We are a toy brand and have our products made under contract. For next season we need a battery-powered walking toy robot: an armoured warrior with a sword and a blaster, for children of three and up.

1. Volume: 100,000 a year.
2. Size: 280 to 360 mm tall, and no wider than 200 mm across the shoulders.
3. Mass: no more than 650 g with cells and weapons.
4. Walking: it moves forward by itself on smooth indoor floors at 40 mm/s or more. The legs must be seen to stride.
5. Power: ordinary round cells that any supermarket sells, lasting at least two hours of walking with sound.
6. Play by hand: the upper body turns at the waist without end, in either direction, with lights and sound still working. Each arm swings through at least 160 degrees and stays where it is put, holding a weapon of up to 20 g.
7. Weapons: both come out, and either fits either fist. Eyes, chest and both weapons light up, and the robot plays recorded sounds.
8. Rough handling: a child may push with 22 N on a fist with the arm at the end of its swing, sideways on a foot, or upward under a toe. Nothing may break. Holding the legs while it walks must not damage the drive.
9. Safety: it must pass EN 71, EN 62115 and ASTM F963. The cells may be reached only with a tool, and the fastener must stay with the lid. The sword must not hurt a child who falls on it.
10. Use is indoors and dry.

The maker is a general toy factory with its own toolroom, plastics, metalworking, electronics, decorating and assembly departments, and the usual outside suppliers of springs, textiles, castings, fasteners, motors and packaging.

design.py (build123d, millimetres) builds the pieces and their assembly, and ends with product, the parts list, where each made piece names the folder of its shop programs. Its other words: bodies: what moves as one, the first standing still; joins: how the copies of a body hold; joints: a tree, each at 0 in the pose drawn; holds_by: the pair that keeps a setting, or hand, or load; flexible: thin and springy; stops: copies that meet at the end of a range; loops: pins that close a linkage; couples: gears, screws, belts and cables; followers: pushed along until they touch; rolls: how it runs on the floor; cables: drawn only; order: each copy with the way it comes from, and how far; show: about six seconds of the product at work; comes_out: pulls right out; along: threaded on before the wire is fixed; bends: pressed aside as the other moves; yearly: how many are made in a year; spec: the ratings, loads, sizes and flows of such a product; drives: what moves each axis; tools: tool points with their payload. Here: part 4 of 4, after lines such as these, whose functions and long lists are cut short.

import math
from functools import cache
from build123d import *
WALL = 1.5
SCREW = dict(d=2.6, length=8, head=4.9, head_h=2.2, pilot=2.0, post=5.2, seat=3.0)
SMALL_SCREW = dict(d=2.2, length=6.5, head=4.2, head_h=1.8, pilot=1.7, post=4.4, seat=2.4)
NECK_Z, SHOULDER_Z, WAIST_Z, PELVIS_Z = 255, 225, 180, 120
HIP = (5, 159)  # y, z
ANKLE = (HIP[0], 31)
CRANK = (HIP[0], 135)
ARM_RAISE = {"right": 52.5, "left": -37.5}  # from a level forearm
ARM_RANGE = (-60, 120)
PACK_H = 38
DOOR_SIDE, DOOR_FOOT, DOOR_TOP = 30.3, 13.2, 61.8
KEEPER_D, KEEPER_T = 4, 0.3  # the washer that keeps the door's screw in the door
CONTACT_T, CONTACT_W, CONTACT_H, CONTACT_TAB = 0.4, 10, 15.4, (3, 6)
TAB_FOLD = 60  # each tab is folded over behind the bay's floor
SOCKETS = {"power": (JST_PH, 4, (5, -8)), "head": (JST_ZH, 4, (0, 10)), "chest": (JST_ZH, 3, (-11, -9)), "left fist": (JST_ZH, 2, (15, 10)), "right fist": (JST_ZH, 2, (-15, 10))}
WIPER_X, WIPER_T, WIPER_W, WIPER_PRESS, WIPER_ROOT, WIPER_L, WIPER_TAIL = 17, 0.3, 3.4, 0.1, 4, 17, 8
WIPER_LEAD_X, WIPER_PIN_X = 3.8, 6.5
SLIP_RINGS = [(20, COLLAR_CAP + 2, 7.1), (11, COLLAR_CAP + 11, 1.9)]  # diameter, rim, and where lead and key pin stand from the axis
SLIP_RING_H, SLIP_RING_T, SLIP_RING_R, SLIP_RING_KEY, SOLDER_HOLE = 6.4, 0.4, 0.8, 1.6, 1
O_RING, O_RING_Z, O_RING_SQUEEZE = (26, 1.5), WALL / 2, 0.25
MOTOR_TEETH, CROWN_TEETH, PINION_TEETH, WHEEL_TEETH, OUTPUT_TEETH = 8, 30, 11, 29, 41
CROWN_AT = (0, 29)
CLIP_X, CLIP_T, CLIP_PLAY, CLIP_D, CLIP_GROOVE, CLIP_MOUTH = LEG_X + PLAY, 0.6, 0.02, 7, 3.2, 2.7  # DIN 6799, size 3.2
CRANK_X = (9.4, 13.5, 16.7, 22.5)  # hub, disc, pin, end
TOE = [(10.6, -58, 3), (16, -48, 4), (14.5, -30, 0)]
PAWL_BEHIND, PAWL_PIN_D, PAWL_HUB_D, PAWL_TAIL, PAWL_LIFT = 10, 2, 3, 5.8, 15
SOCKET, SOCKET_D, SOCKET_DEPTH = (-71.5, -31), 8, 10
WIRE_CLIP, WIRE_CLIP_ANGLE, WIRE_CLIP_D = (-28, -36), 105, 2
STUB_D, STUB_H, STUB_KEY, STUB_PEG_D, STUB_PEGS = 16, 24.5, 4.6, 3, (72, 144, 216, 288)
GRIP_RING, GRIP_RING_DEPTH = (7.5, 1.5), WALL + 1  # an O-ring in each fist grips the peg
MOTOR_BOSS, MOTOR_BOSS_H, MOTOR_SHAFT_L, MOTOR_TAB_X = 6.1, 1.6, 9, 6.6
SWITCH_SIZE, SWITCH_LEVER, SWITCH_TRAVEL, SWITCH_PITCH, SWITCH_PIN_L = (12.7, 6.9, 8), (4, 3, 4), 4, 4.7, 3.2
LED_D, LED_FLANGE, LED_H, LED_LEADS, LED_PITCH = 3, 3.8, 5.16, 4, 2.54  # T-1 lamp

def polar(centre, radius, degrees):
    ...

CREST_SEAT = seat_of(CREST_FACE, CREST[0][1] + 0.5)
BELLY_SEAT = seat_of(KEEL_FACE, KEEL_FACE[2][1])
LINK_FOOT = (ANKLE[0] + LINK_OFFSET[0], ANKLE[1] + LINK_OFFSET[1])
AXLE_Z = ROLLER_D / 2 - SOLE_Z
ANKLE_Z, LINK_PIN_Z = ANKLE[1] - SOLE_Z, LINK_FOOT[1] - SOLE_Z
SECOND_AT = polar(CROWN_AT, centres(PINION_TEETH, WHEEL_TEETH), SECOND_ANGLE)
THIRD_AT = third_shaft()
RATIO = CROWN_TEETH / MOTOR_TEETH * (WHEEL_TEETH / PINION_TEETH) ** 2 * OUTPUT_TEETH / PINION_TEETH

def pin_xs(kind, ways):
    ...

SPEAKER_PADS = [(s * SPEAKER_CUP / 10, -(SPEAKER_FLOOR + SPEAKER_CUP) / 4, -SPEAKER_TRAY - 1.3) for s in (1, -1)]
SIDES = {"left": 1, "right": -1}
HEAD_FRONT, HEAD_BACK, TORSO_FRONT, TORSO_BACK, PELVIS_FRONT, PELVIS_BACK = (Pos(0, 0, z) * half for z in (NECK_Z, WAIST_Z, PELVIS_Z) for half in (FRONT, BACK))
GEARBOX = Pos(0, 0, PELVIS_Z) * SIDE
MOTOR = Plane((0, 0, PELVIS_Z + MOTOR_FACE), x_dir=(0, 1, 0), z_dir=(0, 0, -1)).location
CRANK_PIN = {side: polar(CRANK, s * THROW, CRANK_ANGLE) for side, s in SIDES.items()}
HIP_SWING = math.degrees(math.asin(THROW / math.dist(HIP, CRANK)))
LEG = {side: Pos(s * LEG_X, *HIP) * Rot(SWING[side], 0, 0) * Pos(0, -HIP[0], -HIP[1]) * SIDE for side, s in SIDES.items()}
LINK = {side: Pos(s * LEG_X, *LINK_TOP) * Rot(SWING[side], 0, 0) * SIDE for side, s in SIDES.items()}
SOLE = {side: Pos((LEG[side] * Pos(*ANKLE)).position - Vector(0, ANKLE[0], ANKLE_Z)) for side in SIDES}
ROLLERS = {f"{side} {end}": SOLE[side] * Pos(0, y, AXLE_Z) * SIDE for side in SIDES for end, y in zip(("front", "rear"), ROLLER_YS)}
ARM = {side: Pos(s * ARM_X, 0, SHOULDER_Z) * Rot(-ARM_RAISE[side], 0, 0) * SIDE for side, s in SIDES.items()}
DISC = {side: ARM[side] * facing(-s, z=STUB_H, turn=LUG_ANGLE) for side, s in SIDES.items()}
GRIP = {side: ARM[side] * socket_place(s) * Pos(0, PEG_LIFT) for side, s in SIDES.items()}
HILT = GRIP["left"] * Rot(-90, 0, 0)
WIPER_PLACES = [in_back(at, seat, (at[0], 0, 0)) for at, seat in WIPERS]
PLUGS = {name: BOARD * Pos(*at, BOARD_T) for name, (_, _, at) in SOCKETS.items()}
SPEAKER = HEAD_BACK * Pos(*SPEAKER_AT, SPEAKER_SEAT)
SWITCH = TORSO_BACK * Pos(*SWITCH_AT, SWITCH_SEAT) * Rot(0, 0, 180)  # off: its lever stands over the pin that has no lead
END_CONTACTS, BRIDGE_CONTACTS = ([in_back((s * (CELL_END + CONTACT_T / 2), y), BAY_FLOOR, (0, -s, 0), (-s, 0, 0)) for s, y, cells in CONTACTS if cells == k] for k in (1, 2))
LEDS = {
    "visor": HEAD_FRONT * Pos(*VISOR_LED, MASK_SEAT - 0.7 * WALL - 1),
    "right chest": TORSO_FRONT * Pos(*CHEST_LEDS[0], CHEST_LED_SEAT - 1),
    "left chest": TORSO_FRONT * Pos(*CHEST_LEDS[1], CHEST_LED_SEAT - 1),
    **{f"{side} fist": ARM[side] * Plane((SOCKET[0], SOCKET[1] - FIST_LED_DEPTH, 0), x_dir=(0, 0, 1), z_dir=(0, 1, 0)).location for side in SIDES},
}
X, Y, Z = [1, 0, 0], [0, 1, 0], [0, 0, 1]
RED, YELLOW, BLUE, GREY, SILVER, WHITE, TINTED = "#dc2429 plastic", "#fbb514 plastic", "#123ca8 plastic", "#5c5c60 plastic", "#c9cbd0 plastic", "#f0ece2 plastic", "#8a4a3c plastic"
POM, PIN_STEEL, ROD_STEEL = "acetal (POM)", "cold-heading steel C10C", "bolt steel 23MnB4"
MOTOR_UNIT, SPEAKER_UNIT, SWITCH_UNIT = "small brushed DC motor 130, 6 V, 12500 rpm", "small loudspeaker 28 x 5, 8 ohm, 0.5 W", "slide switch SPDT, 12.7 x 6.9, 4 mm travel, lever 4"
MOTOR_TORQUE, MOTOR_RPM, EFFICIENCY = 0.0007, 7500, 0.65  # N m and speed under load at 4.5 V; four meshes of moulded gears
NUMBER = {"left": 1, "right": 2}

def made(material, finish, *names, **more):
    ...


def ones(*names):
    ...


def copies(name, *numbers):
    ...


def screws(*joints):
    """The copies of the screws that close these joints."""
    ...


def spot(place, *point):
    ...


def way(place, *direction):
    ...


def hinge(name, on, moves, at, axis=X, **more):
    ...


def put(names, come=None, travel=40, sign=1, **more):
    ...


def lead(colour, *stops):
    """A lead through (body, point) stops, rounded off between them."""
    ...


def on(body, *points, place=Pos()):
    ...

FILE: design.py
def from_plug(name, k):
    kind, ways, _ = SOCKETS[name]
    return on("torso", *((pin_xs(kind, ways)[k], 0, kind["mated"] + z) for z in (0, 4)), place=PLUGS[name])


def to_led(body, name, s, straight=3):
    return on(body, (s * LED_PITCH / 2, 0, -LED_LEADS - straight), (s * LED_PITCH / 2, 0, -LED_LEADS), place=LEDS[name])


def to_tab(place):
    way_out = lambda reach: (0, *polar((-WALL, 0), reach, 180 - TAB_FOLD))
    return on("torso", way_out(CONTACT_TAB[1] + 1), way_out(CONTACT_TAB[1] - 2.2), place=place)


def from_switch(k):
    return on("torso", (k * SWITCH_PITCH, 0, 0.3 - SWITCH_PIN_L), (k * SWITCH_PITCH, 0, -SWITCH_PIN_L - 5), place=SWITCH)


def lead_pair(pole, colour, s):
    """The plus or the minus leads of visor, speaker, fists and motor."""
    neck = lambda y: on("torso", (6 * s, y, 247), (5.6 * s, y, 260), (6 * s, y, 268))
    leads = [lead(colour, *from_plug("head", 3 - 3 * pole), *neck(-2), *on("torso", (5 * s, 1, 283)), *to_led("torso", "visor", s, 1.5))]
    x, y, z = SPEAKER_PADS[1 - pole]
    leads.append(lead(colour, *from_plug("head", 2 - pole), *neck(1), *on("torso", (x, y, z - 3), (x, y, z), place=SPEAKER)))
    for side, sign in SIDES.items():
        slack = on("torso", (sign * 12, -7, SHOULDER_Z + 6 + s), (sign * 20, -5, SHOULDER_Z + 1 + s))
        stub = on(f"{side} arm", *((STUB_KEY, s * 0.55, z) for z in (10, 2, -4, -9)), place=DISC[side])
        arm = on(f"{side} arm", (-8, -12, s), (-12, -25, s), (-19, -34, s / 2 - 4 * sign), (*WIRE_CLIP, s / 2 - 7 * sign), (-46, -42, s), (-55, -49, s), (-64, -55.5, s), place=ARM[side])
        leads.append(lead(colour, *from_plug(f"{side} fist", pole), *slack, *stub, *arm, *to_led(f"{side} arm", f"{side} fist", s)))
    leads.append(lead(colour, *from_plug("power", 1 + pole), *on("torso", (-12 * s, -3, 215)), *on("torso", (WIPER_LEAD_X, 0, 5), (WIPER_LEAD_X, 0, WIPER_T), place=WIPER_PLACES[pole])))
    x, top = SLIP_RINGS[pole][2], SLIP_RINGS[pole][1] + SLIP_RING_H
    return [*leads, lead(colour, *on("pelvis", (0, -s * MOTOR_TAB_X, 10.8), (x / 2, -s * 5, 14), (x, 0, top - 5), (x, 0, top), place=Pos(0, 0, WAIST_Z)))]


def leg_steps(side):
    n, s = NUMBER[side], SIDES[side]
    rollers = [{"group": f"roller {k}", "steps": [put(f"Roller-{k}"), put(f"Roller axle-{k}", X, 30), put(f"Tyre-{k}", X, 25)]} for k in (2 * n - 1, 2 * n)]
    foot = [put(f"Foot-{n}"), put(f"Leg link-{n}", Z), put(f"Link pin-{n}", X), put(copies("Pawl", 2 * n - 1, 2 * n), Z, 20, -1), *(put("@" + r["group"], Z, 25, -1) for r in rollers), put(f"Sole-{n}", Z, 20, -1), put(screws(f"{side} sole"), Z, 20, -1)]
    return [*rollers, {"group": f"{side} foot", "steps": foot}, put(f"Leg inner {side}-1", X, 60, s), put(f"E-clip-{n}", Z, 4, -1), put(f"@{side} foot", X, 60, s), put(f"Leg outer {side}-1", X, 60, s), put(screws(f"{side} leg"), X, 35, s)]


def arm_group(side):
    n, s = NUMBER[side], SIDES[side]
    steps = [put(f"Arm inner {side}-1"), put([f"LED-{3 + n}", f"Grip ring-{n}"], X, 20, s), put(f"Arm outer {side}-1", X, 30, s), put(screws(f"{side} arm"), X, 35, -s), put(f"Detent disc-{n}", X, 15, -s), put(screws(f"{side} disc"), X, 20, -s)]
    return {"group": f"{side} arm", "steps": steps}


STRIDE = 2 * (HIP[1] - ANKLE[1]) * math.sin(math.radians(HIP_SWING))
SPEAKER_COPIES = ones("Speaker basket", "Speaker cone", "Speaker gasket", "Speaker terminals")
HEAD_COPIES = [*ones("Head front", "Head back", "Mask", "Visor", "Crest strip", "LED"), *SPEAKER_COPIES, *screws("head")]
SOCKET_COPIES, PLUG_COPIES = ([*ones(f"Power {half}", f"Head {half}", f"Chest {half}"), *copies(f"Fist {half}", 1, 2)] for half in ("socket", "plug"))

product = {
    "name": "Walking toy robot",
    "yearly": 100000,
    "pieces": {
        **made("ABS", RED, "Head front", "Head back", "Arm outer left", "Arm inner left", "Arm outer right", "Arm inner right", "Foot", "Sole"),
        **made("ABS", YELLOW, "Torso front", "Torso back", "Battery door", "Pelvis front", "Pelvis back", "Blaster left", "Blaster right", "Hilt"),
        **made("ABS", BLUE, "Leg outer left", "Leg inner left", "Leg outer right", "Leg inner right"),
        **made("ABS", GREY, "Mask", "Crest strip"),
        **made("ABS", SILVER, "Belly plate"),
        **made("ABS", "black plastic", "Gearbox left", "Gearbox right", "Leg link", "Switch strap"),
        **made("PS", "#c8553a plastic", "Visor"),
        **made("PS", TINTED, "Chest lens"),
        **made("PS", "clear", "Light guide"),
        **made("TPE", "clear", "Blade"),
        **made("PP", "#ece6ec plastic", "Muzzle"),
        **made(POM, WHITE, "Motor pinion", "Crown gear", "Compound gear", "Output gear", "Clutch", "Waist collar", "Detent disc", "Roller", "Pawl"),
        **made(POM, WHITE, "Detent leaf", flexible=True),
        **made(POM, "black plastic", "Crank disc"),
        **made("TPE", "black rubber", "Tyre"),
        **made(PIN_STEEL, "steel", "Gear shaft", "Crankshaft"),
        **made(PIN_STEEL, "nickel", "Link pin", "Roller axle"),
        **made(ROD_STEEL, "nickel", "Hip rod", "Link rod"),
        **made("brass C260", "nickel", "Lower slip ring", "Upper slip ring"),
        **made("phosphor bronze", "nickel", "Wiper", flexible=True),
        **made("steel DC01", "nickel", "End contact", "Bridge contact", set=True),
        **made("spring steel", "nickel", "Cell spring"),
        **made("spring steel", "steel", "Clutch spring"),
        **made("FR4", "green", "Board"),
        "Motor can": {"bought": MOTOR_UNIT, "material": "steel", "finish": "zinc steel", "grams": 16.6},
        "Motor shaft": {"bought": MOTOR_UNIT, "material": "steel", "finish": "steel", "grams": 0.27},
        "Motor capacitor": {"bought": "ceramic disc capacitor 100 nF 50 V", "material": "ceramic", "finish": "#c8822d plastic", "grams": 0.1},
        "Speaker basket": {"bought": SPEAKER_UNIT, "material": "zinc steel", "finish": "zinc steel", "grams": 5.2},
        "Speaker cone": {"bought": SPEAKER_UNIT, "material": "paper or polyester film", "finish": "black", "grams": 0.16, "flexible": True},
        "Speaker gasket": {"bought": SPEAKER_UNIT, "material": "grey board", "finish": "grey", "grams": 0.08},
        "Speaker terminals": {"bought": SPEAKER_UNIT, "material": "epoxy board with solder pads", "finish": "green", "grams": 0.03},
        "Switch body": {"bought": SWITCH_UNIT, "material": "zinc steel", "finish": "zinc steel", "grams": 1.54},
        "Switch lever": {"bought": SWITCH_UNIT, "material": "pom", "finish": "black plastic", "grams": 0.3},
        "Cell": {"bought": "CELL AA", "grams": 23},
        "LED": {"bought": "LED 3"},
        "O-ring": {"bought": "ORING {}x{}".format(*O_RING)},
        "Grip ring": {"bought": "ORING {}x{}".format(*GRIP_RING)},
        **{f"{name.split()[-1].title()} {half}": {"bought": f"JST {kind['series']} {what}, {ways} ways, {kind['pitch']} mm pitch", "material": "PA6", "finish": WHITE, "grams": round(0.03 * ways * kind["pitch"], 2)}
           for name, (kind, ways, _) in SOCKETS.items() for half, what in (("socket", "board connector, top entry"), ("plug", "plug with crimp contacts"))},
        # Its bore is smaller than the screw's thread, which it grips; drawn at the thread's diameter
        "Keeper washer": {"bought": f"retaining washer for a {SMALL_SCREW['d']} screw, {KEEPER_D} x {KEEPER_T}", "material": "PA6", "finish": WHITE},
        "E-clip": {"bought": f"DIN6799 {CLIP_GROOVE}"},
        **{name: {"bought": "TAPPING {d}x{length}".format(**size)} for name, size in (("Screw", SCREW), ("Small screw", SMALL_SCREW))},
    },
    "bodies": {
        "pelvis": ones("Pelvis front", "Pelvis back"),
        "rotor": ones("Motor shaft", "Motor pinion"),
        "crown gear": ["Crown gear-1"],
        "second gear": ["Compound gear-1"],
        "third gear": ["Compound gear-2"],
        # The output gear moves with the crank until the clutch slips
        "crank": [*ones("Crankshaft", "Output gear", "Clutch", "Clutch spring"), *copies("Crank disc", 1, 2)],
        **{f"{side} leg": [*ones(f"Leg outer {side}", f"Leg inner {side}"), *screws(f"{side} leg")] for side in SIDES},
        **{f"{side} link": [f"Leg link-{n}"] for side, n in NUMBER.items()},
        **{f"{side} foot": [f"Foot-{n}", f"Sole-{n}", f"Link pin-{n}", *screws(f"{side} sole")] for side, n in NUMBER.items()},
        **{f"{name} roller": [f"Roller-{k}", f"Roller axle-{k}", f"Tyre-{k}"] for k, name in enumerate(ROLLERS, 1)},
        **{f"{name} pawl": [f"Pawl-{k}"] for k, name in enumerate(ROLLERS, 1)},
        "torso": [
            *ones("Torso front", "Torso back", "Chest lens", "Belly plate", "Battery door", "Keeper washer", "Board", "Switch body", "Switch strap"), *SOCKET_COPIES, *PLUG_COPIES, *HEAD_COPIES, *screws("torso", "board", "wipers", "strap", "door"),
            *(copy for name in ("End contact", "Bridge contact", "Wiper", "Detent leaf") for copy in copies(name, 1, 2)), *copies("Cell", 1, 2, 3), *copies("Cell spring", 1, 2, 3), *copies("LED", 2, 3),
        ],
        "switch lever": ["Switch lever-1"],
        **{f"{side} arm": [*ones(f"Arm outer {side}", f"Arm inner {side}"), f"Detent disc-{n}", f"Grip ring-{n}", f"LED-{3 + n}", *screws(f"{side} arm", f"{side} disc")] for side, n in NUMBER.items()},
        "blaster": ones("Blaster left", "Blaster right", "Light guide", "Muzzle"),
        "sword": ones("Hilt", "Blade"),
    },
    "joins": [
        ["Motor pinion-1", "Motor shaft-1", "press"],
        ["Motor capacitor-1", "Motor can-1", "solder"],
        *([hub, "Crankshaft-1", "press"] for hub in ("Clutch-1", *copies("Crank disc", 1, 2))),
        *([f"E-clip-{n}", "Hip rod-1", "snap"] for n in (1, 2)),
        *([ring_copy, "Waist collar-1", "press"] for ring_copy in ones("Lower slip ring", "Upper slip ring")),
        *([f"Link pin-{n}", f"Foot-{n}", "press"] for n in (1, 2)),
        *([f"{name}-{k}", f"Roller-{k}", "press"] for name in ("Roller axle", "Tyre") for k in range(1, 5)),
        *([f"{name} contact-{n}", "Torso back-1", "stake"] for name in ("End", "Bridge") for n in (1, 2)),
        *([f"Detent leaf-{n}", "Torso back-1", "press"] for n in (1, 2)),
        *([copy, "Board-1", "solder"] for copy in SOCKET_COPIES),
        *([*mates, "press"] for mates in zip(PLUG_COPIES, SOCKET_COPIES)),
        *([f"Cell spring-{k}", plate, "solder"] for k, plate in enumerate(("Bridge contact-2", "Bridge contact-1", "End contact-2"), 1)),
        ["Speaker gasket-1", "Head back-1", "glue"],
        *([copy, "Torso front-1", "glue"] for copy in ones("Chest lens", "Belly plate")),
        *([copy, "Head front-1", "glue"] for copy in ones("Mask", "Crest strip")),
        *([f"LED-{k}", seat, "glue"] for k, seat in enumerate(ones("Head front", "Chest lens", "Chest lens", "Arm inner left", "Arm inner right"), 1)),
        ["Blaster right-1", "Blaster left-1", "glue"],
        ["Blade-1", "Hilt-1", "glue"],
    ],
    "joints": [
        hinge("crank", "pelvis", "crank", [0, *CRANK]),
        *(hinge(name, "pelvis", name, spot(GEARBOX, *at)) for name, at in (("third gear", THIRD_AT), ("second gear", SECOND_AT), ("crown gear", CROWN_AT))),
        hinge("rotor", "pelvis", "rotor", spot(MOTOR), Z),
        *(hinge(f"{side} hip", "pelvis", f"{side} leg", spot(LEG[side], *HIP)) for side in SIDES),
        *(hinge(f"{side} link", "pelvis", f"{side} link", spot(LINK[side])) for side in SIDES),
        *(hinge(f"{side} ankle", f"{side} leg", f"{side} foot", spot(LEG[side], *ANKLE)) for side in SIDES),
        *(hinge(f"{name} roller", f"{name.split()[0]} foot", f"{name} roller", spot(place)) for name, place in ROLLERS.items()),
        *(hinge(f"{name} pawl", f"{name.split()[0]} foot", f"{name} pawl", spot(place, PAWL_BEHIND, 0), range=[-PAWL_LIFT, 2]) for name, place in ROLLERS.items()),
        hinge("waist", "pelvis", "torso", [0, 0, WAIST_Z], Z, holds_by=["O-ring-1", "Torso back-1"]),
        *(hinge(f"{side} shoulder", "torso", f"{side} arm", spot(ARM[side]), [-1, 0, 0], range=[end - ARM_RAISE[side] for end in ARM_RANGE], holds_by=[f"Detent leaf-{n}", f"Detent disc-{n}"]) for side, n in NUMBER.items()),
        # Each peg is round, and a hand can also twist it in its grip ring
        *({"name": weapon, "type": "slide", "on": f"{side} arm", "moves": weapon, "at": spot(GRIP[side]), "axis": way(GRIP[side], 0, 1, 0), "range": [0, 4 * SOCKET_DEPTH], "comes_out": True, "holds_by": [f"Grip ring-{NUMBER[side]}", grip]}
          for weapon, side, grip in (("blaster", "right", "Blaster right-1"), ("sword", "left", "Hilt-1"))),
        {"name": "switch", "type": "slide", "on": "torso", "moves": "switch lever", "at": spot(SWITCH), "axis": way(SWITCH, 1, 0, 0), "range": [0, SWITCH_TRAVEL]},
    ],
    "stops": [{"joint": f"{side} shoulder", "at": end - ARM_RAISE[side], "between": [f"Detent disc-{n}", "Torso back-1"]} for side, n in NUMBER.items() for end in ARM_RANGE],
    "loops": [
        *({"between": [f"{side} leg", "crank"], "type": "slot", "at": [s * (CRANK_X[2] + 3), *CRANK_PIN[side]], "axis": X, "along": way(LEG[side], 0, 1, 0)} for side, s in SIDES.items()),
        *({"between": [f"{side} link", f"{side} foot"], "at": spot(SOLE[side], 0, LINK_FOOT[0], LINK_PIN_Z), "axis": X} for side in SIDES),
    ],
    "couples": [
        {"follows": "third gear", "drive": "crank", "ratio": -OUTPUT_TEETH / PINION_TEETH, "between": ["Compound gear-2", "Output gear-1"]},
        {"follows": "second gear", "drive": "third gear", "ratio": -WHEEL_TEETH / PINION_TEETH, "between": ["Compound gear-1", "Compound gear-2"]},
        {"follows": "crown gear", "drive": "second gear", "ratio": -WHEEL_TEETH / PINION_TEETH, "between": ["Crown gear-1", "Compound gear-1"]},
        {"follows": "rotor", "drive": "crown gear", "ratio": CROWN_TEETH / MOTOR_TEETH, "between": ["Motor pinion-1", "Crown gear-1"]},
    ],
    "followers": [{"joint": f"{name} pawl", "between": [f"Pawl-{k}", f"Roller-{k}"], "toward": 1} for k, name in enumerate(ROLLERS, 1)],
    "bends": [["Wiper-1", "Lower slip ring-1"], ["Wiper-2", "Upper slip ring-1"], *([f"Detent leaf-{n}", f"Detent disc-{n}"] for n in (1, 2))],
    "rolls": {"along": [0, -1, 0], "wheels": [[f"{name} roller", f"Tyre-{k}"] for k, name in enumerate(ROLLERS, 1)]},
    # The clutch slips at the peak.
    "drives": [{"joint": "crank", "by": ["Motor can-1", "Motor shaft-1"], "rated": round(MOTOR_TORQUE * RATIO * EFFICIENCY, 3), "peak": 0.1, "speed": round(6 * MOTOR_RPM / RATIO)}],
    "tools": [{"on": f"Arm outer {side}-1", "at": spot(GRIP[side]), "payload_kg": 0.02} for side in SIDES],
    # One rail: three AA cells, 4.5 V, 0.6 A walking with sound and 1 A at the motor's start, through the slide switch (the only stop), the power plug, the board's resettable fuse and a MOSFET that blocks reversed cells.
    # Motor: a MOSFET on the board, the power plug, two leads to the wipers, the slip rings, two leads to its terminals. Speaker: the voice chip's two PWM outputs, a transistor bridge, the head plug, two leads up the neck.
    # Five LEDs at 15 mA, each with its resistor: the visor's on an output of the voice chip (head plug), those of chest and fists on a second MOSFET (chest plug, fist plugs). There are no brakes, encoders, sensors or fans.
    "cables": [
        lead("red", *from_switch(1), *on("torso", (20, 15, 192.6), (21, 13.5, 198)), *to_tab(END_CONTACTS[0])),
        lead("red", *from_switch(0), *on("torso", (15, 12, 189), (20.5, 5, 193), (25, -2, 203), (16, -5, 216)), *from_plug("power", 3)[::-1]),
        lead("black", *to_tab(END_CONTACTS[1])[::-1], *on("torso", (-23, 8, 230), (-17, -2, 225), (-5, -4, 221)), *from_plug("power", 0)[::-1]),
        *lead_pair(0, "red", 1),
        *lead_pair(1, "black", -1),
        # The chest's lamps share their minus lead; their leads are long enough to be plugged in with the front held open.
        lead("red", *from_plug("chest", 0), *on("torso", (-20, -9, 214), (-14, -17, 222)), *to_led("torso", "right chest", -1)),
        lead("black", *from_plug("chest", 1), *on("torso", (-15, -10, 212), (-6, -17, 219)), *to_led("torso", "right chest", 1)),
        lead("black", *to_led("torso", "right chest", 1)[::-1], *on("torso", (0, -23.5, 226)), *to_led("torso", "left chest", -1)),
        lead("red", *from_plug("chest", 2), *on("torso", (-4, -10, 214), (8, -17, 220)), *to_led("torso", "left chest", 1)),
    ],
    "order": [
        {"group": "motor", "steps": [put(ones("Motor can", "Motor shaft")), put("Motor pinion-1", Z, 15, -1), put("Motor capacitor-1", Z, 10)]},
        put("Gearbox right-1"),
        put(copies("Gear shaft", 1, 2, 3), X, 30),
        put("Crank disc-2", X, 20, -1),
        *(put(copy, X, 35) for copy in ("Crankshaft-1", "Clutch spring-1", "Crown gear-1", "Compound gear-1", "Compound gear-2", "Output gear-1", "Clutch-1", "@motor", "Gearbox left-1")),
        put(screws("gearbox"), X, 25, -1),
        put("Crank disc-1", X, 20),
        put(ones("Hip rod", "Link rod"), X, 70),
        # The rings come with their leads on; these are soldered to the motor before the collar is lowered over it.
        {"group": "collar", "steps": [put("Waist collar-1"), put("O-ring-1", Z, 40), put("Lower slip ring-1", Z, 20), put("Upper slip ring-1", Z, 20)]},
        put("@collar", Z),
        put("Pelvis back-1", Y),
        put("Pelvis front-1", Y, sign=-1),
        put(screws("pelvis"), Y),
        *leg_steps("left"),
        *leg_steps("right"),
        *(arm_group(side) for side in SIDES),
        {"group": "face", "steps": [put("Mask-1"), put("Visor-1", Y, 25)]},
        {"group": "head back", "steps": [put("Head back-1"), put(SPEAKER_COPIES, Y, 20, -1)]},
        {"group": "board", "steps": [put("Board-1"), put(SOCKET_COPIES, Y, 10, -1)]},
        {"group": "head", "steps": [put("Head front-1"), put("LED-1", Y, 15), put("@face", Y, 30, -1), put("Crest strip-1", way(HEAD_FRONT * CREST_SEAT.location, 0, 0, 1), 10), put("@head back", Y), put(screws("head"), Y)]},
        *({"group": f"{name.lower()} {n}", "steps": [put(f"{name}-{n}"), put(f"Cell spring-{k}", X, 10, s)]} for name, n, k, s in (("Bridge contact", 2, 1, 1), ("Bridge contact", 1, 2, -1), ("End contact", 2, 3, 1))),
        {"group": "back", "steps": [
            put("Torso back-1"),
            *(put(copy, Y, 30) for copy in ("End contact-1", "@end contact 2", "@bridge contact 1", "@bridge contact 2")),
            *(put(names, Y, sign=-1) for names in (ones("Switch body", "Switch lever"), "Switch strap-1", "@board", copies("Wiper", 1, 2), screws("board", "wipers", "strap"), "Power plug-1", copies("Detent leaf", 1, 2))),
        ]},
        {"group": "lens", "steps": [put("Chest lens-1"), put(copies("LED", 2, 3), Y, 25)]},
        {"group": "front", "steps": [put("Torso front-1"), put("@lens", Y, 50), put("Belly plate-1", way(TORSO_FRONT * BELLY_SEAT.location, 0, 0, 1), 10)]},
        put("@back", Y, 60),
        *(put(group, Y, 60, -1) for group in ("@head", "@left arm", "@right arm", PLUG_COPIES[1:], "@front")),
        put(screws("torso"), Y, 50),
        put(copies("Cell", 1, 2, 3), Y, 25),
        put("Keeper washer-1", Y, 10),
        put("Battery door-1", turn={"at": spot(TORSO_BACK, 0, DOOR_TOP, PACK_H), "axis": X, "angle": 10}, path=[[0, 0.8, -3], [0, 20, 0]]),
        put(screws("door"), Y, 15),
        {"group": "blaster", "steps": [put("Blaster left-1"), put(ones("Light guide", "Muzzle"), way(GRIP["right"], 0, 0, -1), 20), put("Blaster right-1", way(GRIP["right"], 0, 0, -1), 20)]},
        put("@blaster", way(GRIP["right"], 0, 1, 0), 15),
        {"group": "sword", "steps": [put("Hilt-1"), put("Blade-1", way(HILT, 0, 0, 1), 20)]},
        put("@sword", way(HILT, 0, 0, 1), 15),
    ],
    "show": [
        {"move": {"switch": SWITCH_TRAVEL}, "light": True, "seconds": 0.4},
        {"move": {"crank": 720, "roll": round(4 * STRIDE)}, "seconds": 1.6, "steady": True},
        {"move": {"right shoulder": -45, "left shoulder": 105, "waist": 35}, "seconds": 1.1},
        {"move": {"right shoulder": 0, "left shoulder": 0, "waist": 360}, "seconds": 1.9},
        {"move": {"crank": 1080, "roll": round(6 * STRIDE)}, "seconds": 1.1, "steady": True},
    ],
    "spec": {"grams": 530, "volts": 4.5, "loads": [
        {"joint": "right shoulder", "newton_metres": 2},
        {"on": "Foot-1", "newtons": 22, "way": X, "at": spot(SOLE["left"], 0, ANKLE[0], AXLE_Z)},
        {"on": "Foot-1", "newtons": 22, "way": Z, "at": spot(SOLE["left"], 0, TOE[0][1], 0)},
    ]},
}
